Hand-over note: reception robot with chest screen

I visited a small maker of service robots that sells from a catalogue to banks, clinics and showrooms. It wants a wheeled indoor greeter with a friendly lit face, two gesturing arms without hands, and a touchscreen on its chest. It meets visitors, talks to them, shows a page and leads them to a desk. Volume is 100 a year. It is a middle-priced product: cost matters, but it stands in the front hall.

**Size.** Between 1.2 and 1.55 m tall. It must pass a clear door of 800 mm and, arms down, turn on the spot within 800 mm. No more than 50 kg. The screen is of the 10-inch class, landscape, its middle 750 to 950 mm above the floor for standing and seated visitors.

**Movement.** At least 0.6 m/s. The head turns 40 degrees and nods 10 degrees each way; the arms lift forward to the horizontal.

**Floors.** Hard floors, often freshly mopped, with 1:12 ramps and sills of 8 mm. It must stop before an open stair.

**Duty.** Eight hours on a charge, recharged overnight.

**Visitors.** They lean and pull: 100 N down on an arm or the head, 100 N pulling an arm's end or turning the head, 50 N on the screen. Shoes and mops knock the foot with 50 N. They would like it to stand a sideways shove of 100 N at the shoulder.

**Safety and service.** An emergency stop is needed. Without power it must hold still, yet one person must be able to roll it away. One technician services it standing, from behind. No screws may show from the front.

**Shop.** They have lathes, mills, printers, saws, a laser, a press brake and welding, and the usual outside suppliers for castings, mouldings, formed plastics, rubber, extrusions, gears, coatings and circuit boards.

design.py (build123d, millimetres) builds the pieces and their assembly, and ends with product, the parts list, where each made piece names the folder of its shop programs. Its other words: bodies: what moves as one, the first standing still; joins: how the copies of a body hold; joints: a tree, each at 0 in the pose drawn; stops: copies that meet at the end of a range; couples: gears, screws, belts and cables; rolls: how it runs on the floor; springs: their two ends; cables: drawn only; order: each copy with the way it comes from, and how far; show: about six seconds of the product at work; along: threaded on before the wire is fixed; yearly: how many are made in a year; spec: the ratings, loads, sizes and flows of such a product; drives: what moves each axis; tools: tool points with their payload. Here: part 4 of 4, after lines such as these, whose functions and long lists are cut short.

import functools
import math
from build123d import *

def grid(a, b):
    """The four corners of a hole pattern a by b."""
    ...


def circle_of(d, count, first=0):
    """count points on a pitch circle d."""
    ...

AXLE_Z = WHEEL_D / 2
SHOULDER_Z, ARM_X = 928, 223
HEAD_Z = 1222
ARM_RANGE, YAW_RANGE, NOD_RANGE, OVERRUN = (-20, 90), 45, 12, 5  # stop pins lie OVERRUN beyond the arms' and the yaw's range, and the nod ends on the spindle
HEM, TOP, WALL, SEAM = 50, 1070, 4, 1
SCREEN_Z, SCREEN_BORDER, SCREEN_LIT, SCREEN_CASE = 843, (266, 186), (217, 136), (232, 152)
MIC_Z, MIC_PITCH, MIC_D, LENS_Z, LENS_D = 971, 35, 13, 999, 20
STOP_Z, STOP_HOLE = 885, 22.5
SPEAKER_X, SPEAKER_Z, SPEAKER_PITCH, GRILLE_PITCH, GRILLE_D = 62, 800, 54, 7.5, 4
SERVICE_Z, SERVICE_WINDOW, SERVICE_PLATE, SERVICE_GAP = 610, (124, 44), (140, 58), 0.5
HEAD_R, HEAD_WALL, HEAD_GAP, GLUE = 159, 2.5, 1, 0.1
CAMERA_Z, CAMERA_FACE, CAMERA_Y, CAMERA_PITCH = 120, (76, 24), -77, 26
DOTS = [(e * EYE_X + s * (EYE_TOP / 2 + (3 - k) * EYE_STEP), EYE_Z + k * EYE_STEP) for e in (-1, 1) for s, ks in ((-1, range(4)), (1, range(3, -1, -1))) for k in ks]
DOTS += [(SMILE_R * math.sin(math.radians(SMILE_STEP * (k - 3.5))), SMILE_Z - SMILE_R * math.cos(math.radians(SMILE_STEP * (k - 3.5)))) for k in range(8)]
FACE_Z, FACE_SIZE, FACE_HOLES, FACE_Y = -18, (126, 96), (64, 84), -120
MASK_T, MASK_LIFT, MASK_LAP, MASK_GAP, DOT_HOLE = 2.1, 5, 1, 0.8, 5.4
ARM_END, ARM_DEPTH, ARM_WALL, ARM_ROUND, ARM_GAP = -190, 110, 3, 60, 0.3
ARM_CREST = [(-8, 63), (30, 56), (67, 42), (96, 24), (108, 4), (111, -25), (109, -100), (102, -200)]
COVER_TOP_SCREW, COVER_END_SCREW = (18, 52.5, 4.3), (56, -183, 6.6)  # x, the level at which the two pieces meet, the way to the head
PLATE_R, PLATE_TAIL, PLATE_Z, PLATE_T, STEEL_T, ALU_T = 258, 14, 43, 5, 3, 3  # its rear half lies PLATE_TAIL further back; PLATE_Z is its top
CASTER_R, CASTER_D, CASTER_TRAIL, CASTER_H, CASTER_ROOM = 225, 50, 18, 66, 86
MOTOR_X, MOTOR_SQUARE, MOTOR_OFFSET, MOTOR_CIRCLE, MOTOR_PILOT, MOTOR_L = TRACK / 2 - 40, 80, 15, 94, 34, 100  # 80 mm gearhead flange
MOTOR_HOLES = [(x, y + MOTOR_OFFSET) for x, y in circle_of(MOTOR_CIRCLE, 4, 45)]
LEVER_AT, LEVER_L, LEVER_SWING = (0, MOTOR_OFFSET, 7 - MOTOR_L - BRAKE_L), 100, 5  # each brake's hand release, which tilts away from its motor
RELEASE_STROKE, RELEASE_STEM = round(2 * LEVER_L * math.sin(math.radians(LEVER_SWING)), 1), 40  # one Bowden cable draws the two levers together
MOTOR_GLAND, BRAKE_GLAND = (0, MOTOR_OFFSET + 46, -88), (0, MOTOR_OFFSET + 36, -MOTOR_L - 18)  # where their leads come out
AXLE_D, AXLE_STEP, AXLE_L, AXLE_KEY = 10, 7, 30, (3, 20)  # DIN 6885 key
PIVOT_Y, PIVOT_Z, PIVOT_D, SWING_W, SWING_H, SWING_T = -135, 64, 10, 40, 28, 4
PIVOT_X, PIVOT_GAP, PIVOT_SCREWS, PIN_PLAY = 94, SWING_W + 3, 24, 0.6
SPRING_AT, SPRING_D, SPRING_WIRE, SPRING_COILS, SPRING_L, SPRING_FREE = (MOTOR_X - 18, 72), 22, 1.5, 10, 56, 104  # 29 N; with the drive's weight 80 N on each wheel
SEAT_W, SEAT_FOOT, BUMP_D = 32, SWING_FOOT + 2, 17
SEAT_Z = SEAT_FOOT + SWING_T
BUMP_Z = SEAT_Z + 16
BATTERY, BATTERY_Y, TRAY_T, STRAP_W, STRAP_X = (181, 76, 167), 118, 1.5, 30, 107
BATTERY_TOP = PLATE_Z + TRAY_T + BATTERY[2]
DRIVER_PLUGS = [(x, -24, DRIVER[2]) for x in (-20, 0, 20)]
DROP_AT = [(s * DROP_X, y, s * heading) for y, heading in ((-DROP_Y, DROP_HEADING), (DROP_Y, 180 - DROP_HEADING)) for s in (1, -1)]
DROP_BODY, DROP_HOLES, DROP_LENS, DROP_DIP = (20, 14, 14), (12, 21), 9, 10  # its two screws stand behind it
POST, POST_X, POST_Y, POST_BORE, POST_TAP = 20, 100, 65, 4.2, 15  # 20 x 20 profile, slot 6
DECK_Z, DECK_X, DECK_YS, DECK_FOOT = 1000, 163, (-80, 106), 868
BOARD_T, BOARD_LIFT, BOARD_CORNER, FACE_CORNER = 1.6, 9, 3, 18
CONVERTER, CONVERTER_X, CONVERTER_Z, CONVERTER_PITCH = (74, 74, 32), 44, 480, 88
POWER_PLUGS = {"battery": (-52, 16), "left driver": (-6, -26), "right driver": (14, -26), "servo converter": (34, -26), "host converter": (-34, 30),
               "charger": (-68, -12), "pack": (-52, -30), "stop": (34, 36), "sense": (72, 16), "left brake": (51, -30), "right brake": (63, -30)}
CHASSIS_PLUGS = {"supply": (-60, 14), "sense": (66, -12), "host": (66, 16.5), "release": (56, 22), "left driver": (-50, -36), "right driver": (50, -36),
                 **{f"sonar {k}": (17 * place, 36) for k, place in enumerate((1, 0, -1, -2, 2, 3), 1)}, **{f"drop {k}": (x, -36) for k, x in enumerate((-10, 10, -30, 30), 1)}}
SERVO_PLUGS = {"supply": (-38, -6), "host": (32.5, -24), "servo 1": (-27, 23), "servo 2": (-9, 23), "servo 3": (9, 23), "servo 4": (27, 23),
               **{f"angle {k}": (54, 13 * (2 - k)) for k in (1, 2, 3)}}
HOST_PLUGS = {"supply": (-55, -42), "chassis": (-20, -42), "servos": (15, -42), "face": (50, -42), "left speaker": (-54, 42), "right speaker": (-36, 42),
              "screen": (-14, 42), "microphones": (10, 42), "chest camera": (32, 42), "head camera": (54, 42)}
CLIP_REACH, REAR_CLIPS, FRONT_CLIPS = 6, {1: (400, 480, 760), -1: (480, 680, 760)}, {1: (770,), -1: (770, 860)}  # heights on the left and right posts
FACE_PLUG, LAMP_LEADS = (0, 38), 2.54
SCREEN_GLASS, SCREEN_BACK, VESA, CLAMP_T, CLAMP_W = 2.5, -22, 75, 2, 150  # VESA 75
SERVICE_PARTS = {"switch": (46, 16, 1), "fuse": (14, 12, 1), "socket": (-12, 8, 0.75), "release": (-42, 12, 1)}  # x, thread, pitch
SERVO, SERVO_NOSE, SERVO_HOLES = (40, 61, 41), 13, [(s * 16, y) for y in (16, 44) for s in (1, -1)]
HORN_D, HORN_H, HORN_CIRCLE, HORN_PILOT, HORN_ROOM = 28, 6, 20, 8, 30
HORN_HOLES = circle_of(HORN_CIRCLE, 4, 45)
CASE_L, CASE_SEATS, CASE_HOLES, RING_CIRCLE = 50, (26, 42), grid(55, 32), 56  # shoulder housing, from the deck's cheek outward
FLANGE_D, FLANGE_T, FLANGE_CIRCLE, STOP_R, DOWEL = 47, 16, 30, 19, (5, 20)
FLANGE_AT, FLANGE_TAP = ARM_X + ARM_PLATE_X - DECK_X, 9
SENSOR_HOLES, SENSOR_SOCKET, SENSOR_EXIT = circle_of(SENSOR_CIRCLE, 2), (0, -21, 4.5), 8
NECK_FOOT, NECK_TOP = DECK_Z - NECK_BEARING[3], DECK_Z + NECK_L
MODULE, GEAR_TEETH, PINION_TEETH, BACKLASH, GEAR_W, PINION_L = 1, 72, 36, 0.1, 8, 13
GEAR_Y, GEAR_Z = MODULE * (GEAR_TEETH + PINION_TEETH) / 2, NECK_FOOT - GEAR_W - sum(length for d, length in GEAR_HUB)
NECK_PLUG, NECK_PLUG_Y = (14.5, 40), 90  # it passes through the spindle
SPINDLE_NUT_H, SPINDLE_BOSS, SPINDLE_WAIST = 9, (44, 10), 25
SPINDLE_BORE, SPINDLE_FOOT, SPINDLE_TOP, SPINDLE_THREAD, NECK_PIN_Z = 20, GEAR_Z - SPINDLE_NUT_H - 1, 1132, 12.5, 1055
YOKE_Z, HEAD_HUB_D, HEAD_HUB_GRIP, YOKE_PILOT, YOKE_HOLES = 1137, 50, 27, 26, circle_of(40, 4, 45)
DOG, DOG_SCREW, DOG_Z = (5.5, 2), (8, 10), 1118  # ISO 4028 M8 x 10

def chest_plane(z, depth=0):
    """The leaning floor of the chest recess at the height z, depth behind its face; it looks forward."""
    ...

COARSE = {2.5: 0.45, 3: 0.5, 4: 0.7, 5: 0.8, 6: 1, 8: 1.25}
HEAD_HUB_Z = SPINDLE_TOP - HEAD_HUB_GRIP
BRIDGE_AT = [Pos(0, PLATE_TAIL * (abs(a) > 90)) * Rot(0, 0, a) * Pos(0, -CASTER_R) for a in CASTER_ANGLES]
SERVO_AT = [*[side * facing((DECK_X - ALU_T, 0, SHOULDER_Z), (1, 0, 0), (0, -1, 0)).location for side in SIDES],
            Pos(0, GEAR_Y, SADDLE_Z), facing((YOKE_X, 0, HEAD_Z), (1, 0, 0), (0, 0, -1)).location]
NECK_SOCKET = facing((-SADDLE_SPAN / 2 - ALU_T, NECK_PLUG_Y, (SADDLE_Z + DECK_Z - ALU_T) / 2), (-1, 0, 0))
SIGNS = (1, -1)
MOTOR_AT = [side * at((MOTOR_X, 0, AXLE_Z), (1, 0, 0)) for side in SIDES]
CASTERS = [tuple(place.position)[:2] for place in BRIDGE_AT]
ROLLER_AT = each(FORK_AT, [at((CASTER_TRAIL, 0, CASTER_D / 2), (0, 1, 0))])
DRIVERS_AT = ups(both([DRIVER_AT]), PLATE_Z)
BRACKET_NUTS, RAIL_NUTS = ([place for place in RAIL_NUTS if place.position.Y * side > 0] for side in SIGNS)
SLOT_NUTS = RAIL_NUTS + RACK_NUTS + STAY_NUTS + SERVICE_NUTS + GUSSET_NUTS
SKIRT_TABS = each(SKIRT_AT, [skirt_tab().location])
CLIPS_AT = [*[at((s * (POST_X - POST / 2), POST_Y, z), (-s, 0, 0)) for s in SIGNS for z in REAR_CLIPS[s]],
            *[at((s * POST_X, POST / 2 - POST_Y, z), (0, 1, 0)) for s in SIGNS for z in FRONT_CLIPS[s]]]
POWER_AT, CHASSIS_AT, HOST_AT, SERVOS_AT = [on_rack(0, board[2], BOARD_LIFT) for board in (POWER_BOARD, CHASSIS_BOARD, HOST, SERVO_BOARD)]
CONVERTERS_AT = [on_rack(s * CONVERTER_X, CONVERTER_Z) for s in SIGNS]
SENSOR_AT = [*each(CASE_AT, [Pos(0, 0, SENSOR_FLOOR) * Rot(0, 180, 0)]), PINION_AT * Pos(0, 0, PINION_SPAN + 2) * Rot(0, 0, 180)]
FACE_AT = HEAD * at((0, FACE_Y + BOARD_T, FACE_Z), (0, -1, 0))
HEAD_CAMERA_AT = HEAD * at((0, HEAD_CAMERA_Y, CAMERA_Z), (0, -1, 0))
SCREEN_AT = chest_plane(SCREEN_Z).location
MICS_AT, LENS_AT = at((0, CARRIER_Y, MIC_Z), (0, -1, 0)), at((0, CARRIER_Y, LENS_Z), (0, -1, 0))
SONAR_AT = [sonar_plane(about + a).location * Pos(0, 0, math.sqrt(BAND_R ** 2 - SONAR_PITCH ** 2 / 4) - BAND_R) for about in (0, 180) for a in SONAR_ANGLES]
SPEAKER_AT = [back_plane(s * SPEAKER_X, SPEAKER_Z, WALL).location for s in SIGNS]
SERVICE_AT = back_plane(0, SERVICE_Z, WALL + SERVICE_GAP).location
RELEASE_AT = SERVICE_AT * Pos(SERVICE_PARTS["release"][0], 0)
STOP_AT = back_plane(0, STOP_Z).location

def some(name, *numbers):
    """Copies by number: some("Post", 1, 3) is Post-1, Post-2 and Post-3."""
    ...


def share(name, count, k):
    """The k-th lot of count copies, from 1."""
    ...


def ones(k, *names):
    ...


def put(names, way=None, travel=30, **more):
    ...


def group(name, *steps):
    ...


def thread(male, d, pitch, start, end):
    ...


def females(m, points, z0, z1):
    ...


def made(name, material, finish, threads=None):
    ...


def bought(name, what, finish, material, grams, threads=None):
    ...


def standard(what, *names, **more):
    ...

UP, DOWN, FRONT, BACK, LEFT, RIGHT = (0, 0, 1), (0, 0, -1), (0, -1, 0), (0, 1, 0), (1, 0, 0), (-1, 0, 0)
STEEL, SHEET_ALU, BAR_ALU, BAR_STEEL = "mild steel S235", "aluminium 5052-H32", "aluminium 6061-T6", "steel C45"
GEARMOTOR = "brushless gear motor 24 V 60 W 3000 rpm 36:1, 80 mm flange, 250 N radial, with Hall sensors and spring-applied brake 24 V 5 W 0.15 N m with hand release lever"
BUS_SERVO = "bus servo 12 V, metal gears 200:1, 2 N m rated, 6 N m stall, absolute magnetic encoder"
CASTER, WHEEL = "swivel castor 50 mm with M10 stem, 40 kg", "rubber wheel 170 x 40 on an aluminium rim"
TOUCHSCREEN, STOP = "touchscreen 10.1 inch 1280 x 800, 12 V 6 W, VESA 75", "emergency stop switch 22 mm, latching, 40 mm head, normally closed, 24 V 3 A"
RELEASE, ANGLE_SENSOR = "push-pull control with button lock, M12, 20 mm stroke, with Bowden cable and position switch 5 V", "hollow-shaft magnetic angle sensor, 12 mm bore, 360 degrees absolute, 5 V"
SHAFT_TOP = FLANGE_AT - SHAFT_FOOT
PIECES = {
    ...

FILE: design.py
    **{k: v for name in ("Side rail", "Panel stay", "Electronics rack", "Shoulder deck", "Servo saddle", "Arm plate", "Nod yoke", "Head frame", "Screen clamp") for k, v in made(name, SHEET_ALU, "aluminium").items()},
    **made("Service plate", SHEET_ALU, "black anodised aluminium"), **made("Post", "aluminium 6063-T6", "aluminium"),
    **{k: v for name in ("Wheel hub", "Shoulder housing", "Shoulder spacer", "Coupling", "Neck housing", "Neck spacer", "Pinion housing", "Nod bearing seat", "Nod spacer") for k, v in made(name, BAR_ALU, "aluminium").items()},
    **made("Neck spindle", BAR_ALU, "aluminium", [thread(True, 30, 1.5, (0, 0, 0), (0, 0, SPINDLE_THREAD))]),
    **made("Head hub", BAR_ALU, "aluminium", females(4, YOKE_HOLES, YOKE_Z - HEAD_HUB_Z, YOKE_Z - HEAD_HUB_Z - 9)
           + [thread(False, 8, COARSE[8], (0, HEAD_HUB_D / 2, DOG_Z - HEAD_HUB_Z), (0, SPINDLE_WAIST / 2, DOG_Z - HEAD_HUB_Z))]),
    **made("Shoulder shaft", BAR_STEEL, "blackened steel", females(4, circle_of(FLANGE_CIRCLE, 4), SHAFT_TOP, SHAFT_TOP - FLANGE_TAP)),
    **made("Pivot pin", "stainless steel 303", "stainless steel"), **made("Spring post", "free-cutting steel 11SMnPb30", "zinc steel"),
    **made("Wheel spring", "spring steel", "blackened steel"),
    **made("Neck gear", BAR_STEEL, "blackened steel"), **made("Neck pinion", BAR_STEEL, "blackened steel"),  # greased
    **{k: v for name in ("Power board", "Chassis board", "Servo board") for k, v in made(name, "FR4", "green plastic").items()}, **made("Face board", "FR4", "black plastic"),
    **bought("Gearmotor", GEARMOTOR, "black paint", "aluminium", 2325, females(5, MOTOR_HOLES, 0, -12)), **bought("Brake lever", GEARMOTOR, "zinc steel", "steel", 45),
    **bought("Gearmotor shaft", GEARMOTOR, "steel", "steel", 45, females(4, [(0, 0)], AXLE_STEP + AXLE_L, AXLE_STEP + AXLE_L - 10)),
    **bought("Wheel rim", WHEEL, "aluminium", "aluminium", 290), **bought("Tyre", WHEEL, "black rubber", "rubber", 335),
    **bought("Caster stem", CASTER, "zinc steel", "steel", 50, [thread(True, 10, 1.5, (0, 0, CASTER_H), (0, 0, CASTER_H + 17))]),
    **bought("Caster fork", CASTER, "zinc steel", "steel", 90), **bought("Caster wheel", CASTER, "grey plastic", "PA6", 40),
    **bought("Pivot bush", "flanged plain bearing 10 x 12 x 6", "dark grey plastic", "acetal (POM)", 1),
    **bought("Arm end disc", "self-adhesive cover disc 12 x 0.3, matt black polycarbonate", "#111113 plastic", "PC", 0.04),
    **bought("Hub washer", "shaft end washer 4.3 x 16 x 1.5", "zinc steel", "steel", 2),
    **bought("Wheel key", "parallel key DIN 6885 A 3 x 3 x 20", "steel", "steel", 1.4), **bought("Gear key", "parallel key DIN 6885 A 4 x 4 x 10", "steel", "steel", 1.2),
    **bought("Tolerance ring", "tolerance ring 12 x 14 x 8, slips at 4 N m", "stainless steel", "stainless spring steel 301", 0.6),
    **bought("Pinion tolerance ring", "tolerance ring 12 x 14 x 8, slips at 2.5 N m", "stainless steel", "stainless spring steel 301", 0.5),
    **bought("Angle sensor", ANGLE_SENSOR, "black plastic", "PBT-GF30", 9), **bought("Sensor hub", ANGLE_SENSOR, "dark grey plastic", "acetal (POM)", 3),
    **bought("Head hub screw", "set screw with dog point ISO 4028 M8 x 10", "blackened steel", "steel", 2.4, [thread(True, 8, COARSE[8], (0, 0, 0), (0, 0, DOG_SCREW[1] - DOG[1]))]),
    **bought("Neck socket", "panel socket M12, 17 poles, 1.5 A a contact", "stainless steel", "brass", 14, [thread(True, 12, 1, (0, 0, 0), (0, 0, -11)), thread(True, 12, 1, (0, 0, 2), (0, 0, 10))]),
    **bought("Neck plug", "cable plug M12, 17 poles, 1.5 A a contact", "black plastic", "PA6", 16, [thread(False, 12, 1, (0, 0, 2), (0, 0, 11))]),
    "Shoulder clip": {"bought": "circlip DIN 471 12 x 1", "finish": "blackened steel", "material": "spring steel", "grams": 0.5, "flexible": True},
    **bought("Slot nut", "T-slot nut M5 for slot 6, with sprung ball", "zinc steel", "steel", 3, females(5, [(0, 0)], -0.6, -5.1)),
    **bought("Spindle nut", "shaft lock nut KMK 6, M30 x 1.5, with locking screw", "blackened steel", "steel", 60, [thread(False, 30, 1.5, (0, 0, 0), (0, 0, SPINDLE_NUT_H))]),
    **bought("Mask standoff", "male-female standoff M3 x 5 + 6", "brass", "brass", 1, [thread(True, 3, 0.5, (0, 0, 0), (0, 0, -6)), *females(3, [(0, 0)], MASK_LIFT, 0.5)]),
    **bought("Stop pin", "hardened dowel pin ISO 8734 5 m6 x 20", "steel", "hardened steel", 3.1),
    **bought("Cable bush", "nylon cable bushing for a 20 mm hole", "black plastic", "PA6", 1), **bought("Cable clip", "self-adhesive nylon cable clip", "white plastic", "PA6", 1),
    **bought("Neck bearing outer", "ball bearing 6806-2RS 30 x 42 x 7", "steel", "steel", 17), **bought("Neck bearing inner", "ball bearing 6806-2RS 30 x 42 x 7", "steel", "steel", 9),
    **bought("Servo", BUS_SERVO, "black plastic", "aluminium", 125, females(3, SERVO_HOLES, 0, -7)),
    **bought("Servo horn", BUS_SERVO, "aluminium", "aluminium", 12, females(2.5, HORN_HOLES, HORN_H, 0.1)),
    **bought("Battery", "lithium iron phosphate battery 24 V 15 Ah with protection board and thermistor", "blue plastic", "ABS", 3200),
    **bought("Wheel driver", "brushless motor driver 24 V 10 A, with current output", "black paint", "aluminium", 240),
    **bought("Host converter", "DC-DC converter 24 V to 12 V 10 A", "aluminium", "aluminium", 290),
    **bought("Servo converter", "DC-DC converter 24 V to 12 V 20 A", "aluminium", "aluminium", 300),
    **bought("Host", "Android host computer 12 V 12 W, with heat sink, radio and audio amplifier", "green plastic", "FR4", 230),
    **bought("Drop sensor", "infrared time-of-flight cliff sensor 5 V, slanted beam, range 600 mm", "black plastic", "ABS", 8),
    **bought("Sonar", "ultrasonic distance sensor 40 kHz 5 V, two 16 mm transducers, range 1.5 m", "black plastic", "ABS", 10),
    **bought("Sonar sleeve", "rubber sleeve for a 16 mm transducer", "black rubber", "rubber", 1),
    **bought("Screen", TOUCHSCREEN, "#0b0b0c plastic", "PC", 620, females(4, grid(VESA, VESA), SCREEN_BACK, SCREEN_BACK + 8)),
    **bought("Screen panel", TOUCHSCREEN, "#c9dcf0 plastic", "glass", 230),
    **bought("Microphone array", "linear array of four microphones, 35 mm pitch, USB 5 V", "black plastic", "FR4", 14),
    **bought("Chest camera", "camera module 2 megapixels, USB 5 V", "black plastic", "FR4", 14),
    **bought("Head camera", "binocular face camera with infrared lamps, USB 5 V", "#26262a plastic", "ABS", 28),
    **bought("Face lamp", "blue LED 5 mm 3 V 20 mA", "#3f8cff plastic", "acrylic", 0.3),
    **bought("Speaker", "loudspeaker 66 mm 4 ohm 10 W", "black paint", "steel", 190, females(3, grid(SPEAKER_PITCH, SPEAKER_PITCH), 0, -6)),
    **bought("Main switch", "latching main switch 16 mm, 24 V 20 A", "stainless steel", "steel", 30, [thread(True, 16, 1, (0, 0, 0), (0, 0, -13))]),
    **bought("Fuse holder", "panel fuse holder with fuse 20 A 32 V", "black plastic", "PA6", 10, [thread(True, 12, 1, (0, 0, 0), (0, 0, -13))]),
    **bought("Charging socket", "DC socket 5.5 x 2.5, 5 A", "stainless steel", "brass", 6, [thread(True, 8, 0.75, (0, 0, 0), (0, 0, -13))]),
    **bought("Release guide", RELEASE, "zinc steel", "steel", 35, [thread(True, 12, 1, (0, 0, 0), (0, 0, -13))]), **bought("Release knob", RELEASE, "yellow plastic", "PA6", 18),
    **bought("Stop button", STOP, "red plastic", "PA6", 25, [thread(True, 22, 1, (0, 0, 0), (0, 0, -16))]),
    **bought("Stop contacts", STOP, "black plastic", "PA6", 25, [thread(False, 22, 1, (0, 0, 0), (0, 0, -14))]),
    **standard("BEARING 6001", "Shoulder bearing outer", "Shoulder bearing inner"), **standard("BEARING 625", "Nod bearing outer", "Nod bearing inner"),
    **standard("ISO7380 M5x8", "Bridge screw", "Pivot bracket screw", "Strap screw", "Slot screw"), **standard("ISO7380 M5x10", "Rear bracket screw"), **standard("ISO7380 M6x16", "Tie screw", "Lug screw"),
    **standard("ISO7380 M5x12", "Spring post screw", "Gearmotor screw", "Wheel screw"), **standard("ISO7380 M5x16", "Post screw"),
    **standard("ISO7380 M4x10", "Flange screw", "Yoke screw", "Saddle screw", "Shell screw"), **standard("ISO7380 M4x8", "Screen screw", "Skirt bracket screw"),
    **standard("ISO7380 M3x6", "Board screw", "Module screw"), **standard("ISO7380 M3x10", "Seat screw"),
    **standard("ISO7380 M3x6", "Mask screw", finish="#050506 paint"),
    **standard("ISO7380 M3x8", "Servo screw", "Collar screw", "Arm plate screw", "Neck housing screw", "Pinion housing screw", "Back screw", "Ear screw"),
    **standard("ISO10642 M3x10", "Arm cover screw"),
    **standard("ISO4762 M4x10", "Hub screw", "Converter screw", "Shoulder housing screw"), **standard("ISO4762 M4x8", "Driver screw"),
    **standard("ISO4762 M3x8", "Drop sensor screw", "Head screw"), **standard("ISO4762 M5x25", "Nod bolt"),
    **standard("ISO4762 M2.5x6", "Sensor screw"), **standard("ISO4762 M2.5x8", "Nod horn screw"), **standard("ISO4762 M2.5x5", "Horn peg"),
    **standard("ISO7040 M10", "Caster nut"), **standard("ISO7040 M5", "Nod nut"),
    **standard("ISO4035 M16x1", "Switch nut"), **standard("ISO4035 M12x1", "Fuse nut", "Release nut", "Neck socket nut"), **standard("ISO4035 M8x0.75", "Socket nut"),
    **standard("DIN6799 8", "Pivot clip"),
    **standard("CLINCH M4", "Clinch nut"), **standard("STANDOFF M3x12", "Board standoff"), **standard("STANDOFF M3x20", "Face standoff"),
    **standard("INSERT M3x4", "Arm insert", "Head insert", "Carrier insert"), **standard("INSERT M4x6", "Block insert"),
}

HANDS = [(1, "left", 1), (2, "right", -1)]
CASTER_NAMES = ("front", "front left", "front right", "rear left", "rear right", "rear")
BODIES = {
    "base": ["Base plate-1"],
    "cradle": [*ones(1, "Left swing arm", "Right swing arm", "Swing tie"), *some("Tie screw", 1, 4), *some("Pivot lug", 1, 2), *some("Lug screw", 1, 4), *some("Pivot bush", 1, 4),
               *some("Gearmotor", 1, 2), *some("Gearmotor screw", 1, 8)],
    **{f"{hand} brake lever": [f"Brake lever-{k}"] for k, hand, s in HANDS}, "release knob": ["Release knob-1"],
    **{f"{hand} wheel": [*ones(k, "Gearmotor shaft", "Wheel key", "Wheel hub", "Hub washer", "Hub screw", "Wheel rim", "Tyre"), *share("Wheel screw", 4, k)] for k, hand, s in HANDS},
    **{f"{name} fork": [f"Caster fork-{k}"] for k, name in enumerate(CASTER_NAMES, 1)},
    **{f"{name} roller": [f"Caster wheel-{k}"] for k, name in enumerate(CASTER_NAMES, 1)},
    **{f"{hand} arm": [*ones(k, "Shoulder shaft", "Servo horn", "Coupling", "Tolerance ring", "Sensor hub", "Shoulder clip", "Shoulder spacer", "Stop pin", "Arm core", "Arm cover", "Arm strip", "Arm plug", "Arm end disc", "Arm plate"),
                       *share("Horn peg", 4, k), *share("Shoulder bearing inner", 2, k), *share("Flange screw", 4, k), *share("Arm insert", 6, k),
                       *share("Arm plate screw", 4, k), *share("Arm cover screw", 2, k)] for k, hand, s in HANDS},
    "neck": [*ones(1, "Neck spindle", "Neck spacer", "Neck gear", "Gear key", "Spindle nut", "Head hub", "Head hub screw", "Nod yoke", "Nod bearing seat", "Nod bearing outer"), "Stop pin-5", "Servo-4",
             *some("Neck bearing inner", 1, 2), *some("Cable bush", 1, 2), *some("Yoke screw", 1, 4), *some("Seat screw", 1, 3), *share("Servo screw", 4, 4)],
    "pinion": ["Neck pinion-1", "Pinion tolerance ring-1", *ones(3, "Servo horn", "Coupling", "Sensor hub", "Shoulder clip", "Shoulder spacer"), *share("Horn peg", 4, 3), *share("Shoulder bearing inner", 2, 3)],
    "head": [*ones(1, "Head frame", "Nod bearing inner", "Nod spacer", "Nod bolt", "Nod nut", "Face board", "Light mask", "Head band", "Head front", "Head rear", "Visor",
                   "Head camera", "Camera seat", "Camera window"), "Servo horn-4", *some("Face lamp", 1, len(DOTS)), *some("Head insert", 1, 10), *some("Module screw", 5, 6),
             *[c for name in ("Nod horn screw", "Face standoff", "Mask standoff", "Mask screw", "Ear screw", "Head boss", "Head well", "Head screw") for c in some(name, 1, 4)]],
}


def pairs(names, others, how):
    others = [others] * len(names) if isinstance(others, str) else others
    return [[a, b, how] for a, b in zip(names, others)]


# Nylon is glued to ABS with methacrylate. Stop pins and the screws of wheels, tie, horns, flanges and yoke are set with locking compound
# Blocks, tabs and bosses are glued into their shells on the bench, clamped in a jig that takes the routed edges; slots in the frame take up what is left
JOINS = [
    *pairs(some("Pivot bush", 1, 4), ["Pivot lug-1"] * 2 + ["Pivot lug-2"] * 2, "press"),
    *pairs(some("Clinch nut", 1, 14), some("Rear bracket", 1, 4) + ["Electronics rack-1"] * 4 + some("Skirt bracket", 1, 2) + ["Shoulder deck-1"] * 4, "press"),
    *pairs(some("Board standoff", 1, 16), "Electronics rack-1", "press"), *pairs(some("Face standoff", 1, 4), "Head frame-1", "press"),
    *[[f"Tolerance ring-{k}", other, "press"] for k in (1, 2) for other in ones(k, "Coupling", "Shoulder shaft")],
    *pairs(["Coupling-3", "Neck pinion-1"], "Pinion tolerance ring-1", "press"),
    *[[copy, shaft, "press"] for k, shaft in enumerate(("Shoulder shaft-1", "Shoulder shaft-2", "Neck pinion-1"), 1) for copy in (*share("Shoulder bearing inner", 2, k), f"Sensor hub-{k}")],
    *pairs(some("Neck bearing inner", 1, 2), "Neck spindle-1", "press"), ["Nod bearing outer-1", "Nod bearing seat-1", "press"],
    *pairs(some("Stop pin", 1, 5), some("Shoulder shaft", 1, 2) + ["Neck housing-1"] * 2 + ["Neck spindle-1"], "press"),
    *[j for k in (1, 2) for j in pairs(share("Arm insert", 6, k), [f"Arm core-{k}"] * 5 + [f"Arm cover-{k}"], "press")],
    *pairs(some("Head insert", 1, 10), ["Head band-1"] * 4 + ["Camera seat-1"] * 2 + some("Head boss", 1, 4), "press"), *pairs(some("Carrier insert", 1, 4), "Chest carrier-1", "press"),
    *pairs(some("Block insert", 1, 12), some("Hem block", 1, 2) + ["Panel block-1"] * 2 + ["Panel block-2"] * 2
           + [c for name in ("Lower chest block", "Upper chest block", "Panel tab") for c in some(name, 1, 2)], "press"),
    *pairs(some("Hem block", 1, 2), "Front shell-1", "glue"),
    *pairs(some("Lower chest block", 1, 2) + some("Upper chest block", 1, 2) + some("Seam strip", 1, 2) + some("Microphone port", 1, 4) + ones(1, "Lens ring", "Chest carrier"), "Front shell-1", "glue"),
    *pairs(some("Panel block", 1, 2) + some("Panel tab", 1, 2), some("Side panel", 1, 2) * 2, "glue"),
    *pairs(some("Sonar sleeve", 1, 12), ["Front shell-1"] * 6 + ["Rear shell-1"] * 6, "press"), *pairs(some("Sonar sleeve", 1, 12), [f"Sonar-{k // 2 + 1}" for k in range(12)], "press"),
    *pairs(some("Arm plug", 1, 2), some("Arm strip", 1, 2), "press"), *pairs(some("Arm end disc", 1, 2), some("Arm core", 1, 2), "glue"),
    *pairs(some("Arm strip", 1, 2), some("Arm cover", 1, 2), "glue"), *pairs(ones(1, "Visor", "Camera window", "Camera seat") + some("Head boss", 1, 4), "Head front-1", "glue"),
    *pairs(some("Head well", 1, 4), "Head rear-1", "glue"),
    ["Battery pad-1", "Battery strap-1", "glue"], ["Screen gasket-1", "Front shell-1", "glue"], *pairs(some("Speaker gasket", 1, 2), "Rear shell-1", "glue"),  # self-adhesive foam
    *[[f"Cable clip-{k}", f"Post-{1 + (place.position.X < 0) + 2 * (place.position.Y < 0)}", "glue"] for k, place in enumerate(CLIPS_AT, 1)],
    *pairs(some("Cable bush", 1, 2), ones(1, "Neck spindle", "Head hub"), "press"), *pairs(some("Face lamp", 1, len(DOTS)), "Face board-1", "solder"),
]


def hinge(name, on, moves, origin, axis, limits=None, **more):
    return {"name": name, "type": "hinge", "on": on, "moves": moves, "at": list(origin), "axis": list(axis), **({"range": list(limits)} if limits else {}), **more}


def swing_to(y, z, level):
    """The angle through which the cradle turns until its point y, z is at a level."""
    return math.degrees(math.asin((level - PIVOT_Z) / math.hypot(y - PIVOT_Y, z - PIVOT_Z)) - math.atan2(z - PIVOT_Z, y - PIVOT_Y))


# Down, the springs' seats land on the base plate; up, on the steps of the spring posts
SWING_RANGE = round(swing_to(SPRING_AT[1] + SEAT_W / 2, SEAT_FOOT, PLATE_Z), 2), -round(swing_to(SPRING_AT[1] + BUMP_D / 2, BUMP_Z, SEAT_Z), 2)
JOINTS = [
    hinge("springing", "base", "cradle", (PIVOT_X, PIVOT_Y, PIVOT_Z), LEFT, SWING_RANGE, holds_by="load"),
    *[hinge(f"{hand} wheel", "cradle", f"{hand} wheel", (s * MOTOR_X, 0, AXLE_Z), LEFT) for k, hand, s in HANDS],
    *[hinge(f"{hand} brake lever", "cradle", f"{hand} brake lever", (place * Pos(*LEVER_AT)).position, (0, -s, 0), (0, LEVER_SWING), holds_by=ones(k, "Brake lever", "Gearmotor"))
      for (k, hand, s), place in zip(HANDS, MOTOR_AT)],
    {"name": "brake release", "type": "slide", "on": "base", "moves": "release knob", "at": list(RELEASE_AT.position), "axis": list(BACK), "range": [0, RELEASE_STROKE],
     "holds_by": ones(1, "Release knob", "Release guide")},
    *[hinge(f"{name} swivel", "base", f"{name} fork", (x, y, CASTER_H - 8), UP) for name, (x, y) in zip(CASTER_NAMES, CASTERS)],
    *[hinge(f"{name} roller", f"{name} fork", f"{name} roller", place.position, Plane(place).z_dir) for name, place in zip(CASTER_NAMES, ROLLER_AT)],
    *[hinge(f"{hand} shoulder", "base", f"{hand} arm", (s * (DECK_X + CASE_SEATS[1]), 0, SHOULDER_Z), RIGHT, ARM_RANGE) for k, hand, s in HANDS],
    hinge("neck yaw", "base", "neck", (0, 0, NECK_TOP - 4), UP, (-YAW_RANGE, YAW_RANGE)),
    hinge("yaw pinion", "base", "pinion", (0, GEAR_Y, DECK_Z + 4), UP),
    hinge("nod", "neck", "head", (0, 0, HEAD_Z), LEFT, (-NOD_RANGE, NOD_RANGE)),
]
# The tolerance rings of shoulders and neck slip before a servo stalls, so a visitor's push ends on the stop pins; the angle sensors read the joints themselves, slipped or not.
DRIVES = [
    *[{"joint": f"{hand} wheel", "by": ones(k, "Gearmotor", "Gearmotor shaft"), "rated": 5.5, "peak": 8, "speed": 500, "brake": True} for k, hand, s in HANDS],  # 0.191 N m x 36 x 0.8
    *[{"joint": f"{hand} shoulder", "by": ones(k, "Servo", "Servo horn"), "rated": 2, "peak": 4, "speed": 60, "brake": False} for k, hand, s in HANDS],
    {"joint": "neck yaw", "by": ones(3, "Servo", "Servo horn"), "rated": 3.6, "peak": 5, "speed": 60, "brake": False},  # 2:1 through the gears
    {"joint": "nod", "by": ones(4, "Servo", "Servo horn"), "rated": 2, "peak": 6, "speed": 40, "brake": False},
]


def drive_steps(k, hand, s):
    out, inward = (s, 0, 0), (-s, 0, 0)
    return [group(f"{hand} lug", put(f"Pivot lug-{k}"), put(f"Pivot bush-{2 * k - 1}", inward, 10), put(f"Pivot bush-{2 * k}", out, 10)),
            put(f"@{hand} lug", FRONT), put(share("Lug screw", 2, k), FRONT, 60),
            group(f"{hand} drive", put(f"{hand.title()} swing arm-1"), put(ones(k, "Gearmotor", "Gearmotor shaft", "Brake lever"), inward, 80), put(share("Gearmotor screw", 4, k), out),
                  put(f"Wheel key-{k}", (0, s, 0), 8), put(f"Wheel hub-{k}", out, 40), put(f"Hub washer-{k}", out), put(f"Hub screw-{k}", out),
                  put(ones(k, "Wheel rim", "Tyre"), out, 50), put(share("Wheel screw", 4, k), out)),
            put(f"@{hand} drive", out, 150), put(share("Tie screw", 2, k), out)]


def caster_steps(k):
    """A caster is screwed into its bridge, and the two slide into the plate's notch."""
    return [group(f"caster {k}", put(f"Caster bridge-{k}"), put(ones(k, "Caster stem", "Caster fork", "Caster wheel"), DOWN, 60), put(f"Caster nut-{k}", UP)),
            put(f"@caster {k}", -Plane(BRIDGE_AT[k - 1]).y_dir, 90), put(share("Bridge screw", 4, k), UP)]


def shaft_steps(k, name, shaft, housing, out):
    """A shaft in two bearings 6001, which goes into its housing from out. Each bearing is pressed on by its inner ring, while its outer ring slides in."""
    inward, bearings = [-v for v in out], [ones(n, "Shoulder bearing outer", "Shoulder bearing inner") for n in (2 * k, 2 * k - 1)][::1 if k < 3 else -1]
    return [group(f"{name} shaft", *shaft, put(bearings[0], inward, 50), put(f"Shoulder spacer-{k}", inward, 45)),
            group(f"{name} bearings", put(housing), put(f"@{name} shaft", out, 60), put(bearings[1], inward, 40), put(f"Shoulder clip-{k}", inward))]


def sensor_steps(k, way):
    return [put(ones(k, "Angle sensor", "Sensor hub"), way, 40), put(share("Sensor screw", 2, k), way)]


def shoulder_steps(k, hand, s):
    out, inward = (s, 0, 0), (-s, 0, 0)
    return [put(ones(k, "Servo", "Servo horn"), inward, 20), put(share("Servo screw", 4, k), out), put(share("Horn peg", 4, k), out),
            *shaft_steps(k, hand, [put(f"Shoulder shaft-{k}"), put(f"Stop pin-{k}", inward)], f"Shoulder housing-{k}", out),
            group(f"{hand} coupling", put(f"Coupling-{k}"), put(f"Tolerance ring-{k}", out, 15)),
            group(f"{hand} shoulder", put(f"@{hand} bearings"), *sensor_steps(k, inward), put(f"@{hand} coupling", inward, 20)),
            put(f"@{hand} shoulder", out, 40), put(share("Shoulder housing screw", 4, k), inward)]


def neck_steps():
    """The whole neck drive is built onto the deck on the bench, without the head; the spacer rides on the spindle, and the nut draws gear and inner rings against its shoulder."""
    upper, lower = (ones(k, "Neck bearing outer", "Neck bearing inner") for k in (2, 1))
    return [*shaft_steps(3, "pinion", [put("Neck pinion-1")], "Pinion housing-1", DOWN), put("@pinion bearings", DOWN, 50), put(some("Pinion housing screw", 1, 4), UP), *sensor_steps(3, UP),
            group("spindle", put("Neck spindle-1"), put("Stop pin-5", FRONT), put(upper, DOWN, 90), put("Neck spacer-1", DOWN, 80)),
            group("neck", put("Neck housing-1"), put(some("Stop pin", 3, 4), UP), put("Neck collar-1", UP), put(some("Collar screw", 7, 9), UP, 40), put("@spindle", UP, 120), put(lower, DOWN, 40)),
            put("@neck", UP, 80), put(some("Neck housing screw", 1, 4), DOWN), put("Gear key-1", LEFT, 8), put("Neck gear-1", DOWN), put("Spindle nut-1", DOWN), put("Cable bush-1", DOWN),
            group("pinion coupling", put("Coupling-3"), put("Pinion tolerance ring-1", UP, 15)), put("@pinion coupling", DOWN, 20),
            group("yaw servo", put("Servo saddle-1"), put(ones(3, "Servo", "Servo horn"), DOWN), put(share("Servo screw", 4, 3), UP, 40), put(share("Horn peg", 4, 3), UP, 40),
                  put("Neck socket-1", RIGHT), put("Neck socket nut-1", LEFT, 15)),
            put("@yaw servo", DOWN, 50), put(some("Saddle screw", 1, 4), DOWN)]


def block_steps(blocks, inserts, bore, way):
    """Blocks get their inserts from bore, and are then glued into their shell from way."""
    return [step for block, lot in zip(blocks, inserts) for step in (group(block.lower(), put(block), put(lot, bore)), put(f"@{block.lower()}", way))]


def panel_steps(k, hand, s):
    out, inward = (s, 0, 0), (-s, 0, 0)
    return [put(f"Panel stay-{k}", out, 40), put(some("Slot screw", 13 + 2 * k, 14 + 2 * k), out),
            group(f"{hand} panel", put(f"Side panel-{k}"), *block_steps([f"Panel block-{k}"], [share("Block insert", 2, k + 1)], DOWN, inward),
                  *block_steps([f"Panel tab-{k}"], [f"Block insert-{10 + k}"], inward, inward)),
            put(f"@{hand} panel", out, 80), put(share("Shell screw", 2, k + 1), DOWN), put(f"Shell screw-{10 + k}", inward)]

def sonar_steps(*numbers):
    return [step for k in numbers for step in (put(share("Sonar sleeve", 2, k), Plane(SONAR_AT[k - 1]).z_dir), put(f"Sonar-{k}", -Plane(SONAR_AT[k - 1]).z_dir))]


def arm_steps(k, hand, s):
    out, inserts = (s, 0, 0), share("Arm insert", 6, k)
    return [put(f"{hand.title()} shoulder collar-1", out, 40), put(share("Collar screw", 3, k), out),
            group(f"{hand} core", put(f"Arm core-{k}"), put(inserts[:4], out), put(inserts[4], UP), put(f"Arm plate-{k}", out, 70), put(share("Arm plate screw", 4, k), out)),
            put(f"@{hand} core", out), put(share("Flange screw", 4, k), out),
            group(f"{hand} cover", put(f"Arm cover-{k}"), put(inserts[5], DOWN), put(f"Arm strip-{k}", (0.6 * s, 0, 0.8))), put(f"@{hand} cover", out, 80),
            put(f"Arm cover screw-{2 * k - 1}", UP), put(f"Arm cover screw-{2 * k}", DOWN), put(f"Arm plug-{k}", UP), put(f"Arm end disc-{k}", DOWN)]


CHEST_OUT = tuple(chest_plane(SCREEN_Z).z_dir)
CHEST_IN = tuple(-v for v in CHEST_OUT)
ORDER = [
    put("Base plate-1"), *[step for k in (1, 4, 5, 6) for step in caster_steps(k)],
    put(some("Drop sensor", 1, 4), UP), put(some("Drop sensor screw", 1, 8), UP), put(some("Pivot bracket", 1, 2), UP), put(some("Pivot bracket screw", 1, 4), UP, 50),
    *[step for k, place in enumerate(SKIRT_TABS, 1) for step in (group(f"skirt bracket {k}", put(f"Skirt bracket-{k}"), put(f"Clinch nut-{8 + k}", -Plane(place).z_dir, 10)),
                                                               put(f"@skirt bracket {k}", UP), put(share("Skirt bracket screw", 2, k), UP))],
    put(some("Wheel driver", 1, 2), UP), put(some("Driver screw", 1, 4), UP, 40),
    group("cradle", put("Swing tie-1"), *[step for hand in HANDS for step in drive_steps(*hand)]), put("@cradle", UP, 160),
    *[step for k, hand, s in HANDS for step in (put(f"Pivot pin-{k}", (s, 0, 0), 60), put(f"Pivot clip-{k}", UP, 25))], *caster_steps(2), *caster_steps(3),
    put(some("Wheel spring", 1, 2), UP, 90), put(some("Spring post", 1, 2), UP, 90), put(some("Spring post screw", 1, 2), DOWN),
    put("Battery tray-1", UP), put("Battery-1", UP, 120),
    group("strap", put("Battery strap-1"), put("Battery pad-1", DOWN, 180)), put("@strap", UP, 180), put(some("Strap screw", 1, 2), UP),
    put(some("Post", 1, 4), UP, 180), put(some("Post screw", 1, 4), DOWN),
    *[put([f"Slot nut-{k}" for k, place in enumerate(SLOT_NUTS + BRACKET_NUTS, 1) if round(place.position.Z) == z], UP, DECK_Z + 10 - z)
      for z in sorted({round(place.position.Z) for place in SLOT_NUTS})],
    group("rack", put("Electronics rack-1"), put(some("Clinch nut", 5, 8), FRONT), put(some("Board standoff", 1, 16), FRONT),
          put(ones(1, "Power board", "Chassis board", "Servo board", "Host", "Host converter", "Servo converter"), BACK), put(some("Board screw", 1, 16) + some("Converter screw", 1, 4), BACK, 45)),
    put("@rack", FRONT, 60), put(some("Slot screw", 9, 14), FRONT),
    *[step for k, out in enumerate((LEFT, RIGHT, LEFT, RIGHT), 1) for step in (
        put(f"Side rail-{k}", out, 50), put(share("Slot screw", 2, k), out),
        group(f"bracket {k}", put(f"Rear bracket-{k}"), put(f"Clinch nut-{k}", FRONT)), put(f"@bracket {k}", out, 50), put(share("Rear bracket screw", 2, k), out))],
    *[put(f"Cable clip-{k}", Plane(place).z_dir, 15) for k, place in enumerate(CLIPS_AT, 1)],
    group("deck", put("Shoulder deck-1"), put(some("Clinch nut", 11, 14), UP), *[step for hand in HANDS for step in shoulder_steps(*hand)], *neck_steps()),
    put("@deck", UP, 150), put(some("Post screw", 5, 8), UP), put(some("Slot screw", 21, 22), BACK), put(some("Slot screw", 23, 24), FRONT),
    group("face", put("Face board-1"), put(some("Face lamp", 1, len(DOTS)), FRONT)),
    group("head frame", put("Head frame-1"), put(some("Face standoff", 1, 4), BACK)),
    group("head band", put("Head band-1"), put(some("Head insert", 1, 4), BACK)),
    group("head front", put("Head front-1"), put("Visor-1", BACK, 170), *block_steps(["Camera seat-1"], [some("Head insert", 5, 6)], BACK, BACK),
          *block_steps(some("Head boss", 1, 4), some("Head insert", 7, 10), BACK, BACK), put("Camera window-1", FRONT, 50), put("Head camera-1", BACK, 90), put(some("Module screw", 5, 6), BACK)),
    group("head rear", put("Head rear-1"), put(some("Head well", 1, 4), FRONT, 80)),
    group("nod bearing", put("Nod bearing seat-1"), put(ones(1, "Nod bearing outer", "Nod bearing inner"), RIGHT)),
    group("head", put("Head hub-1"), put("Cable bush-2", UP), put("Nod yoke-1", UP), put(some("Yoke screw", 1, 4), UP),
          put("@nod bearing", UP, 60), put(some("Seat screw", 1, 3), RIGHT),
          put(ones(4, "Servo", "Servo horn"), path=[[-10, 0, 0], [0, 0, 60]]), put(share("Servo screw", 4, 4), LEFT),
          put("@head frame", FRONT, 90), put(some("Nod horn screw", 1, 4), LEFT), put("Nod spacer-1", RIGHT), put("Nod bolt-1", RIGHT), put("Nod nut-1", path=[[14, 0, 0], [0, 0, 60]]),
          put("@head band", FRONT, 170), put(some("Ear screw", 1, 4), BACK), put("@face", FRONT), put(some("Mask standoff", 1, 4), FRONT), put("Light mask-1", FRONT, 110), put(some("Mask screw", 1, 4), FRONT),
          put("@head front", FRONT, 170), put("@head rear", BACK, 80), put(some("Head screw", 1, 4), BACK, 90)),
    # the head's plug drops through the spindle ahead of it; one screw and that plug take the head off again
    put("@head", UP, 120), put("Head hub screw-1", BACK, 130), put("Neck plug-1", RIGHT, 12),
    group("service", put("Service plate-1"), put(ones(1, "Main switch", "Fuse holder", "Charging socket"), BACK, 50), put(ones(1, "Release guide", "Release knob"), BACK, 70),
          put(ones(1, "Switch nut", "Fuse nut", "Socket nut", "Release nut"), FRONT, 60)),
    put("@service", BACK, 60), put(some("Slot screw", 19, 20), BACK),
    *[step for hand in HANDS for step in panel_steps(*hand)],
    group("carrier", put("Chest carrier-1"), put(some("Carrier insert", 1, 4), BACK)),
    group("front", put("Front shell-1"), put("Seam strip-1", RIGHT), put("Seam strip-2", LEFT), put(some("Microphone port", 1, 4) + ["Lens ring-1"], FRONT),
          *block_steps(some("Hem block", 1, 2), some("Block insert", 1, 2), DOWN, BACK),
          *block_steps(some("Lower chest block", 1, 2) + some("Upper chest block", 1, 2), some("Block insert", 7, 10), BACK, BACK),
          put("@carrier", BACK, 40), put(ones(1, "Microphone array", "Chest camera"), BACK), put(some("Module screw", 1, 4), BACK),  # the ports locate the carrier
          put("Screen gasket-1", CHEST_OUT, 40), put(ones(1, "Screen", "Screen panel"), CHEST_OUT, 70), put("Screen clamp-1", CHEST_IN, 40), put(some("Screen screw", 1, 4), CHEST_IN),
          *sonar_steps(1, 2, 3)),
    # the hem blocks set the front shell's height; the side rails are then slid against its chest blocks and tightened
    put("@front", FRONT, 300), put(some("Shell screw", 1, 2), DOWN), put(some("Shell screw", 7, 10), BACK),
    *[step for hand in HANDS for step in arm_steps(*hand)],
    group("rear", put("Rear shell-1"), put(some("Speaker gasket", 1, 2), FRONT), put(some("Speaker", 1, 2), FRONT), put(some("Back screw", 1, 8), BACK),
          put("Stop button-1", BACK), put("Stop contacts-1", FRONT), *sonar_steps(4, 5, 6)),
    put("@rear", BACK, 300), put(some("Shell screw", 13, 16), BACK), *[put(f"Shell screw-{k}", Plane(place).z_dir) for k, place in enumerate(SKIRT_TABS, 17)],
]


def lead(d, finish, *way):
    """A cable through the corners given, each rounded."""
    body, corners = "base", []
    for item in way:
        if isinstance(item, str):
            body = item
        else:
            corners.append((body, Vector(item)))
    runs = [b[1] - a[1] for a, b in zip(corners, corners[1:])]
    needs = [0, *[math.tan(math.radians(a.get_angle(b)) / 2) for a, b in zip(runs, runs[1:])], 0]
    through = [(*corners[0], runs[0])]
    for k, (body, corner) in enumerate(corners[1:-1], 1):
        radius = min(6 * d, *((runs[i].length - 2) / (needs[i] + needs[i + 1] + 1e-9) for i in (k - 1, k)))
        for run, sign in ((runs[k - 1], -1), (runs[k], 1)) if needs[k] > 0.02 else ((runs[k], 0),):
            through.append((body, corner + run.normalized() * sign * radius * needs[k], run))
    through.append((*corners[-1], runs[-1]))
    return {"d": d, "finish": finish, "through": [[b, [round(v, 2) for v in p], [round(v, 4) for v in w.normalized()]] for b, p, w in through]}


def on(place, *point):
    return (place * Pos(*point)).position


def out_of(plug, lane, climb):
    """From a plug on the rack straight back, and over to a lane (x, y) between the posts, climb higher."""
    return [plug, (plug.X, lane[1], plug.Z), (*lane, plug.Z + climb)]


def between(d, finish, low, high, lane):
    climb = (high.Z - low.Z) / 3 if high.Z - low.Z < 150 else 50
    return lead(d, finish, *out_of(low, lane, climb), *out_of(high, lane, -climb)[::-1])


def down_to(d, finish, plug, depth, level, *rest):
    """From a plug on the rack back to depth, and down to a level that passes under the rack."""
    return lead(d, finish, plug, (plug.X, depth, plug.Z), (plug.X, depth, level), *rest)


def up_to(d, finish, plug, lane, *rest):
    return lead(d, finish, *out_of(plug, lane, 55), *rest)


def rear_post(s, shift=0):
    """The lane through the clips on the left (1) or right (-1) rear post."""
    return s * (POST_X - POST / 2 - CLIP_REACH), POST_Y + shift


def up_front_post(d, finish, plug, s, shift, depth, top, *rest):
    """From a plug on the host back to depth, and up through the clips on the left (1) or right (-1) front post."""
    lane = s * (POST_X + shift), POST / 2 - POST_Y + CLIP_REACH
    return lead(d, finish, plug, (plug.X, depth, plug.Z), (lane[0], depth, plug.Z + 55), (*lane, FRONT_CLIPS[s][0] - 25), (*lane, top), *rest)


def to_socket(k):
    """The last corners of the k-th lead of the head: round the yaw servo's tail, and into the back of the neck's socket."""
    end, x = on(NECK_SOCKET.location, *NECK_LEADS[k], -14), -46 - 7 * k
    return [(x, 70, 895), (x, 124 + 6 * k, 905), (5 * k - 2, 124 + 6 * k, end.Z), (5 * k - 2, end.Y, end.Z), end]


def from_plug(k):
    """The first corners of that lead in the head's own harness: from its plug, in a loop that takes the yaw, up through the spindle."""
    start, (x, y) = on(NECK_SOCKET.location, *NECK_LEADS[k], 2 + NECK_PLUG[1]), SPINDLE_LEADS[k]
    turn_x, low = start.X - 24 + 5 * (k > 0), 918 + 7 * k
    return [start, (turn_x, start.Y, start.Z), (turn_x + 10, start.Y + 4, low), (-50, 50 - 6 * k, low), (x, y, low), "neck", (x, y, SPINDLE_FOOT + 40), (x, y, SPINDLE_TOP - 20)]


NECK_LEADS, SPINDLE_LEADS = [(0, -2.8), (2.3, 1.4), (-2.3, 1.4)], [(4, 2), (0, -4), (-4, 2)]  # nod servo, face and camera, side by side
POWER, CHASSIS, SERVOS = ({name: on(place, *xy, BOARD_T) for name, xy in plugs.items()}
                          for place, plugs in ((POWER_AT, POWER_PLUGS), (CHASSIS_AT, CHASSIS_PLUGS), (SERVOS_AT, SERVO_PLUGS)))
HOSTS = {name: on(HOST_AT, *xy, BOARD_T + 8) for name, xy in HOST_PLUGS.items()}
CONVERTER_IN, CONVERTER_OUT, CONVERTER_SPARE = ([on(place, x, y, CONVERTER[2] + 6) for place in CONVERTERS_AT] for x, y in ((-18, -29), (-18, 29), (18, -29)))
DRIVER_PLUG = [[on(place, s * x, y, z + 8) for x, y, z in DRIVER_PLUGS] for place, s in zip(DRIVERS_AT, SIGNS)]  # supply, signals, motor
SERVO_SOCKET = [on(place, 0, SERVO[1] - SERVO_NOSE - 3, -30) for place in SERVO_AT]
PACK = on(Pos(0, BATTERY_Y, BATTERY_TOP), 55, -26, 5)
SWITCH, FUSE, SOCKET = (on(SERVICE_AT, SERVICE_PARTS[kind][0], 0, -behind) for kind, behind in (("switch", 40), ("fuse", 38), ("socket", 18)))
SENSOR_PLUG, LEVER_EYE = [on(place, *SENSOR_SOCKET) for place in SENSOR_AT], [on(place * Pos(*LEVER_AT), 0, LEVER_L, 3) for place in MOTOR_AT]
RED, DARK, GREY, YELLOW = "red rubber", "black rubber", "grey rubber", "yellow rubber"


def moved(point, x=0, y=0, z=0):
    return point + Vector(x, y, z)


# Rails
#   24 V: battery 15 Ah -> 20 A fuse -> main switch -> power board (XT60, 2.5 mm2). All drives at their peak draw 21 A, which the fuse bears for minutes.
#     Charge: socket -> power board (diode, 3 A fuse) -> the battery's side of the main switch. Switched off, the robot stays dead and charges in 7.5 hours.
#     A bonding lead ties the minus to the base plate, at a screw of the battery's strap.
#     The charger (29.2 V, 2 A) is a unit of its own and is left out: the robot's cables end at the socket.
#   24 V run: through a 1.5 A fuse and the stop button's closed contacts to both brake coils and to the relay's coil.
#   24 V stopped: the power board's 30 A relay, which closes once a resistor has charged the drivers; 11 A rated, 20 A peak.
#   12 V servo: servo converter, 20 A, from the stopped rail -> servo board, with a 4 A fuse for each servo and 0.5 A for its own circuit.
#     The converter's 12 V lead ends in a female XT30, its 24 V lead in a male one. A resistor in the host's serial line keeps the host from feeding the stopped board.
#   12 V host: host converter, 10 A, from the 24 V rail, which the stop button leaves on -> host (1 A), screen (0.5 A) and chassis board (0.5 A fuse).
#   5 V: a regulator on the chassis board for the sensors (0.2 A), one on the servo board for the angle sensors, and the host's ports for cameras, microphones and face.
# Loads and inputs
#   Wheel motors, 3.8 A rated and 5.5 A peak: one 10 A driver each, on the stopped rail; phases and Hall sensors share one cable.
#     The chassis board sets speed, direction and electric braking, counts the drivers' pulses and reads their current: a wheel that draws current and slows has met something, and both stop.
#     It caps the speed at 0.6 m/s, and at 0.3 m/s where its tilt sensor finds a ramp down.
#   Wheel brakes, 0.2 A each: a lead each from the power board, on the run rail; a transistor of the chassis board lifts them, through the sense lead.
#     Their springs put on 5.4 N m a wheel as soon as the stop is pressed, the switch is off, the battery is flat or the controller fails.
#     The knob on the service plate lifts both by a Bowden cable and locks there, so that the dead robot rolls; its switch, on the chassis board, bars driving meanwhile.
#   Shoulder, yaw and nod servos with their encoders, 4 A at stall: one three-core bus lead each from the servo board.
#     The servo board caps the shoulders' servos at 1.2 N m, and backs off when one reaches it.
#   Angle sensors of both shoulders and the neck's pinion: one three-core lead each to the servo board.
#   Three sonars in front, three behind, and four drop sensors, which also report a sill too high to climb: chassis board.
#   Stop button, relay, battery and charger (which bars driving): the sense lead, power board to chassis board.
#   Screen, two cameras, microphones, face board, two speakers and both controllers: host. There is no fan: some 35 W leave by the shell and the open hem.
# The long leads run in clips on the posts. Speakers, rear sonars and stop button ride on the rear shell; their leads hang in loops that let it come back 300 to be unplugged.
# The head's three leads (11 cores) end in one 17-pole plug under the deck: the nod servo's plus and minus take three contacts each and its bus one, face and camera four each, the camera's screen one.
CABLES = [
    lead(4, RED, moved(PACK, -2.5), moved(PACK, -2.5, 0, 70), (FUSE.X - 2.5, 70, 400), (FUSE.X - 2.5, 70, SERVICE_Z), moved(FUSE, -2.5)),
    lead(4, RED, moved(FUSE, 2.5), moved(FUSE, 2.5, -28), moved(SWITCH, -2.5, -26), moved(SWITCH, -2.5)),
    lead(4, RED, *out_of(moved(POWER["battery"], 0, 0, 3.6), rear_post(1, -4.5), 60), (*rear_post(1, -4.5), 510), (SWITCH.X + 2.5, 56, 560), (SWITCH.X + 2.5, 56, SERVICE_Z), moved(SWITCH, 2.5)),
    lead(4, RED, POWER["pack"], (POWER["pack"].X, 34, POWER["pack"].Z), (*rear_post(1), 300), (*rear_post(1), 518), (SWITCH.X, 68, 566), (SWITCH.X, 68, SERVICE_Z - 4.5), moved(SWITCH, 0, 0, -4.5)),
    lead(4, DARK, moved(PACK, 2.5), (PACK.X + 2.5, PACK.Y, POWER["battery"].Z - 3.6), moved(POWER["battery"], 0, 0, -3.6)),
    lead(3, "green rubber", moved(POWER["battery"], -3, 0, -3.6), (POWER["battery"].X - 3, 42, POWER["battery"].Z - 3.6), (POWER["battery"].X - 16, 42, 190),
         (122, 42, 190), (122, 100, 190), (STRAP_X, BATTERY_Y, 130), (STRAP_X, BATTERY_Y, PLATE_Z + 2 * TRAY_T + 2.75)),
    lead(4, DARK, *out_of(POWER["charger"], rear_post(1, 4.5), 30), (*rear_post(1, 4.5), 526), (SOCKET.X, 80, 570), (SOCKET.X, 80, SERVICE_Z), SOCKET),
    up_to(4, YELLOW, POWER["stop"], rear_post(-1, -4), (*rear_post(-1, -4), 830), (-28, 70, 830), (-28, 84, 720), (4, 84, 720), (0, 84, STOP_Z), on(STOP_AT, 0, 0, -WALL - 44)),
    between(5, RED, POWER["servo converter"], CONVERTER_IN[1], (-72, 30)),
    between(5, RED, POWER["host converter"], CONVERTER_IN[0], (72, 22)),
    between(5, RED, CONVERTER_OUT[1], SERVOS["supply"], (-10, 36)),
    between(4, RED, CONVERTER_OUT[0], HOSTS["supply"], (62, -10)),
    between(4, RED, CHASSIS["supply"], CONVERTER_SPARE[0], (40, -12)),
    between(4, GREY, POWER["sense"], CHASSIS["sense"], (-76, -30)),
    between(3, GREY, CHASSIS["host"], HOSTS["chassis"], (-84, 6)),
    between(3, GREY, HOSTS["servos"], SERVOS["host"], (-24, -26)),
    *[cable for (k, hand, s), (supply, signals, motor), gland in zip(HANDS, DRIVER_PLUG, [on(place, *BRAKE_GLAND) for place in MOTOR_AT]) for cable in (
        down_to(5, RED, POWER[f"{hand} driver"], -28, 178, (supply.X, supply.Y, 178), supply),
        lead(4, GREY, *out_of(CHASSIS[f"{hand} driver"], (s * 25, -20), -24), (s * 25, -20, 169), (signals.X, signals.Y, 169), signals),
        lead(7, DARK, motor, (motor.X, motor.Y, 182), "cradle", (on(MOTOR_AT[k - 1], *MOTOR_GLAND).X, 0, 182), on(MOTOR_AT[k - 1], *MOTOR_GLAND)),
        lead(3, DARK, POWER[f"{hand} brake"], (POWER[f"{hand} brake"].X, 16, POWER[f"{hand} brake"].Z), (gland.X, 16, 205), "cradle", moved(gland, 0, 0, 24), gland))],
    lead(5, DARK, "release knob", on(RELEASE_AT, 0, 0, -RELEASE_STEM), "base", on(RELEASE_AT, 0, 0, -104), (RELEASE_AT.position.X, 46, 440), (-POST_X, 0, 330), (-POST_X, 0, LEVER_EYE[1].Z),
         "right brake lever", LEVER_EYE[1]),
    lead(1.5, "stainless steel", "right brake lever", moved(LEVER_EYE[1], 6), "left brake lever", LEVER_EYE[0]),
    up_to(3, GREY, CHASSIS["release"], rear_post(-1, 1), (*rear_post(-1, 1), 540), (RELEASE_AT.position.X, 104, 560), on(RELEASE_AT, 0, 5, -46.5)),
    *[down_to(3, GREY, CHASSIS[f"sonar {k}"], -12, 161, (CHASSIS[f"sonar {k}"].X, -110, 161), on(place, 0, 0, -70), on(place, 0, 0, -22)) for k, place in enumerate(SONAR_AT[:3], 1)],
    *[lead(3, GREY, plug, (plug.X, depth, plug.Z), (x, y, 330), (x, y, 100), on(place, 0, -47, -55), on(place, 0, 0, -55), on(place, 0, 0, -22))
      for plug, place, depth, x, y in zip([CHASSIS[f"sonar {k}"] for k in (4, 5, 6)], SONAR_AT[3:], (125, 150, 125), (128, -34, -128), (115, 178, 115))],
    *[down_to(3, GREY, CHASSIS[f"drop {k}"], -12, 153, (s * 10, -100, 153), (s * 24, -165, 153), (x, y, 120), (x, y, PLATE_Z + DROP_BODY[2]))
      for (k, hand, s), (x, y, heading) in zip(HANDS, DROP_AT[:2])],
    *[down_to(3, GREY, CHASSIS[f"drop {k + 2}"], 50, 235, (s * 30, 160, 235), (x, y, 150), (x, y, PLATE_Z + DROP_BODY[2])) for (k, hand, s), (x, y, heading) in zip(HANDS, DROP_AT[2:])],
    *[lead(3, YELLOW, plug, (plug.X, 0, plug.Z), (s * 50, 0, 845), (socket.X, 0, 845), socket)
      for s, plug, socket in ((1, SERVOS["servo 1"], SERVO_SOCKET[0]), (-1, SERVOS["servo 4"], SERVO_SOCKET[1]))],
    up_to(3, YELLOW, SERVOS["servo 2"], (25, 20), (25, 20, 860), (30, 118, 900), (0, 118, SERVO_SOCKET[2].Z), SERVO_SOCKET[2]),
    *[up_to(3, GREY, SERVOS[f"angle {k}"], (-60, 16 + 6 * k), (-60, 16 + 6 * k, 830), (socket.X, 0, 830), socket) for k, socket in enumerate(SENSOR_PLUG[:2], 1)],
    up_to(3, GREY, SERVOS["angle 3"], (-54, 36), (36, 36, 860), (40, 126, 900), (24, 126, 990), (0, 120, SENSOR_PLUG[2].Z), SENSOR_PLUG[2]),
    up_to(3, YELLOW, SERVOS["servo 3"], (-14, 8), (-14, 8, 860), *to_socket(0)),
    up_front_post(4, GREY, HOSTS["face"], -1, 4, -24, 895, *to_socket(1)),
    up_front_post(4, DARK, HOSTS["head camera"], -1, -4, -32, 885, *to_socket(2)),
    lead(3, YELLOW, *from_plug(0), (*SPINDLE_LEADS[0], YOKE_Z + 35), (SERVO_SOCKET[3].X, 78, YOKE_Z + 35), (SERVO_SOCKET[3].X, 78, HEAD_Z), SERVO_SOCKET[3]),
    lead(4, GREY, *from_plug(1), (*SPINDLE_LEADS[1], YOKE_Z + 28), (-8, -30, HEAD_Z - 25), "head", (0, -62, HEAD_Z + FACE_Z + FACE_PLUG[1]), on(FACE_AT, *FACE_PLUG, 0)),
    lead(4, DARK, *from_plug(2), (*SPINDLE_LEADS[2], YOKE_Z + 28), (-20, 0, HEAD_Z), "head", (0, -20, HEAD_Z + CAMERA_Z), on(HEAD_CAMERA_AT, 0, 0, -7)),
    up_front_post(6, DARK, HOSTS["screen"], 1, -4.5, -28, 805, (0, -56, SCREEN_Z - 6), on(SCREEN_AT, 0, 0, SCREEN_BACK - 8)),
    up_front_post(4, DARK, HOSTS["microphones"], 1, 0.8, -19, 830, (40, -49, 880), (0, -98, MIC_Z - 50), (0, -98, MIC_Z), on(MICS_AT, 0, 0, -7)),
    up_front_post(4, DARK, HOSTS["chest camera"], 1, 5.2, -10, 850, (56, -49, 900), (24, -96, LENS_Z - 40), (0, -96, LENS_Z), on(LENS_AT, 0, 0, -7)),
    *[up_to(3, DARK, HOSTS[f"{hand} speaker"], rear_post(s, 4), (*rear_post(s, 4), SPEAKER_Z), (s * 46, 82, SPEAKER_Z), (s * 46, 82, 660),
            (s * SPEAKER_X, 102, 660), (s * SPEAKER_X, 102, SPEAKER_Z), on(place, 0, 0, -32))
      for (k, hand, s), place in zip(HANDS, SPEAKER_AT)],
]

product = {
    "name": "Reception robot with chest screen",
    "yearly": 100,
    "pieces": PIECES,
    "bodies": BODIES,
    "joins": JOINS,
    "joints": JOINTS,
    "drives": DRIVES,
    "couples": [{"follows": "yaw pinion", "drive": "neck yaw", "ratio": -GEAR_TEETH / PINION_TEETH, "between": ["Neck pinion-1", "Neck gear-1"]},
                {"follows": "right brake lever", "drive": "brake release", "ratio": LEVER_SWING / RELEASE_STROKE, "cable": True},
                {"follows": "left brake lever", "drive": "right brake lever", "ratio": 1, "cable": True}],
    "stops": [{"joint": "springing", "at": end, "between": [f"{hand.title()} swing arm-1", other]}
              for k, hand, s in HANDS for end, other in zip(SWING_RANGE, ("Base plate-1", f"Spring post-{k}"))],
    "springs": [{"copy": f"Wheel spring-{k}", "from": ["base", [s * SPRING_AT[0], SPRING_AT[1], SEAT_Z + SPRING_L]],
                 "to": ["cradle", [s * SPRING_AT[0], SPRING_AT[1], SEAT_Z]]} for k, hand, s in HANDS],
    "rolls": {"along": list(FRONT), "wheels": [["left wheel", "Tyre-1"], ["right wheel", "Tyre-2"], *[[f"{name} roller", f"Caster wheel-{k}"] for k, name in enumerate(CASTER_NAMES[1:], 2)]]},
    "tools": [{"on": f"Arm core-{k}", "at": [s * (ARM_X + COVER_END_SCREW[0]), 0, SHOULDER_Z + ARM_END], "payload_kg": 0} for k, hand, s in HANDS],  # the pods carry nothing
    "cables": CABLES,
    "order": ORDER,
    "show": [
        {"light": True, "seconds": 0.3},
        {"move": {"front swivel": 90, "roll": 60}, "seconds": 0.5},
        {"move": {"roll": 450, "front roller": -894, "neck yaw": 35}, "seconds": 1.2},
        {"move": {"neck yaw": 0, "nod": 12, "left shoulder": 45, "right shoulder": 45}, "seconds": 1},
        {"move": {"nod": -8, "left shoulder": 90, "right shoulder": -10}, "seconds": 1.1},
        {"move": {"neck yaw": -40, "nod": 0, "left shoulder": 0, "right shoulder": 80}, "seconds": 1.6},
        {"move": {"neck yaw": 0, "right shoulder": 0}, "seconds": 1.4},
    ],
    "spec": {"grams": 40000, "volts": 24, "run_hours": 8,
             "loads": [{"on": "Arm cover-1", "newtons": 100, "way": list(DOWN), "at": [ARM_X + ARM_CREST[2][0], 0, SHOULDER_Z + ARM_CREST[2][1]]},
                       {"on": "Head band-1", "newtons": 100, "way": list(DOWN), "at": [0, 0, HEAD_Z + HEAD_R]},
                       {"on": "Screen-1", "newtons": 50, "way": list(BACK), "at": list(SCREEN_AT.position)},
                       *[{"joint": name, "newton_metres": torque} for name, torque in (("left shoulder", 19), ("neck yaw", 16))]]},
}
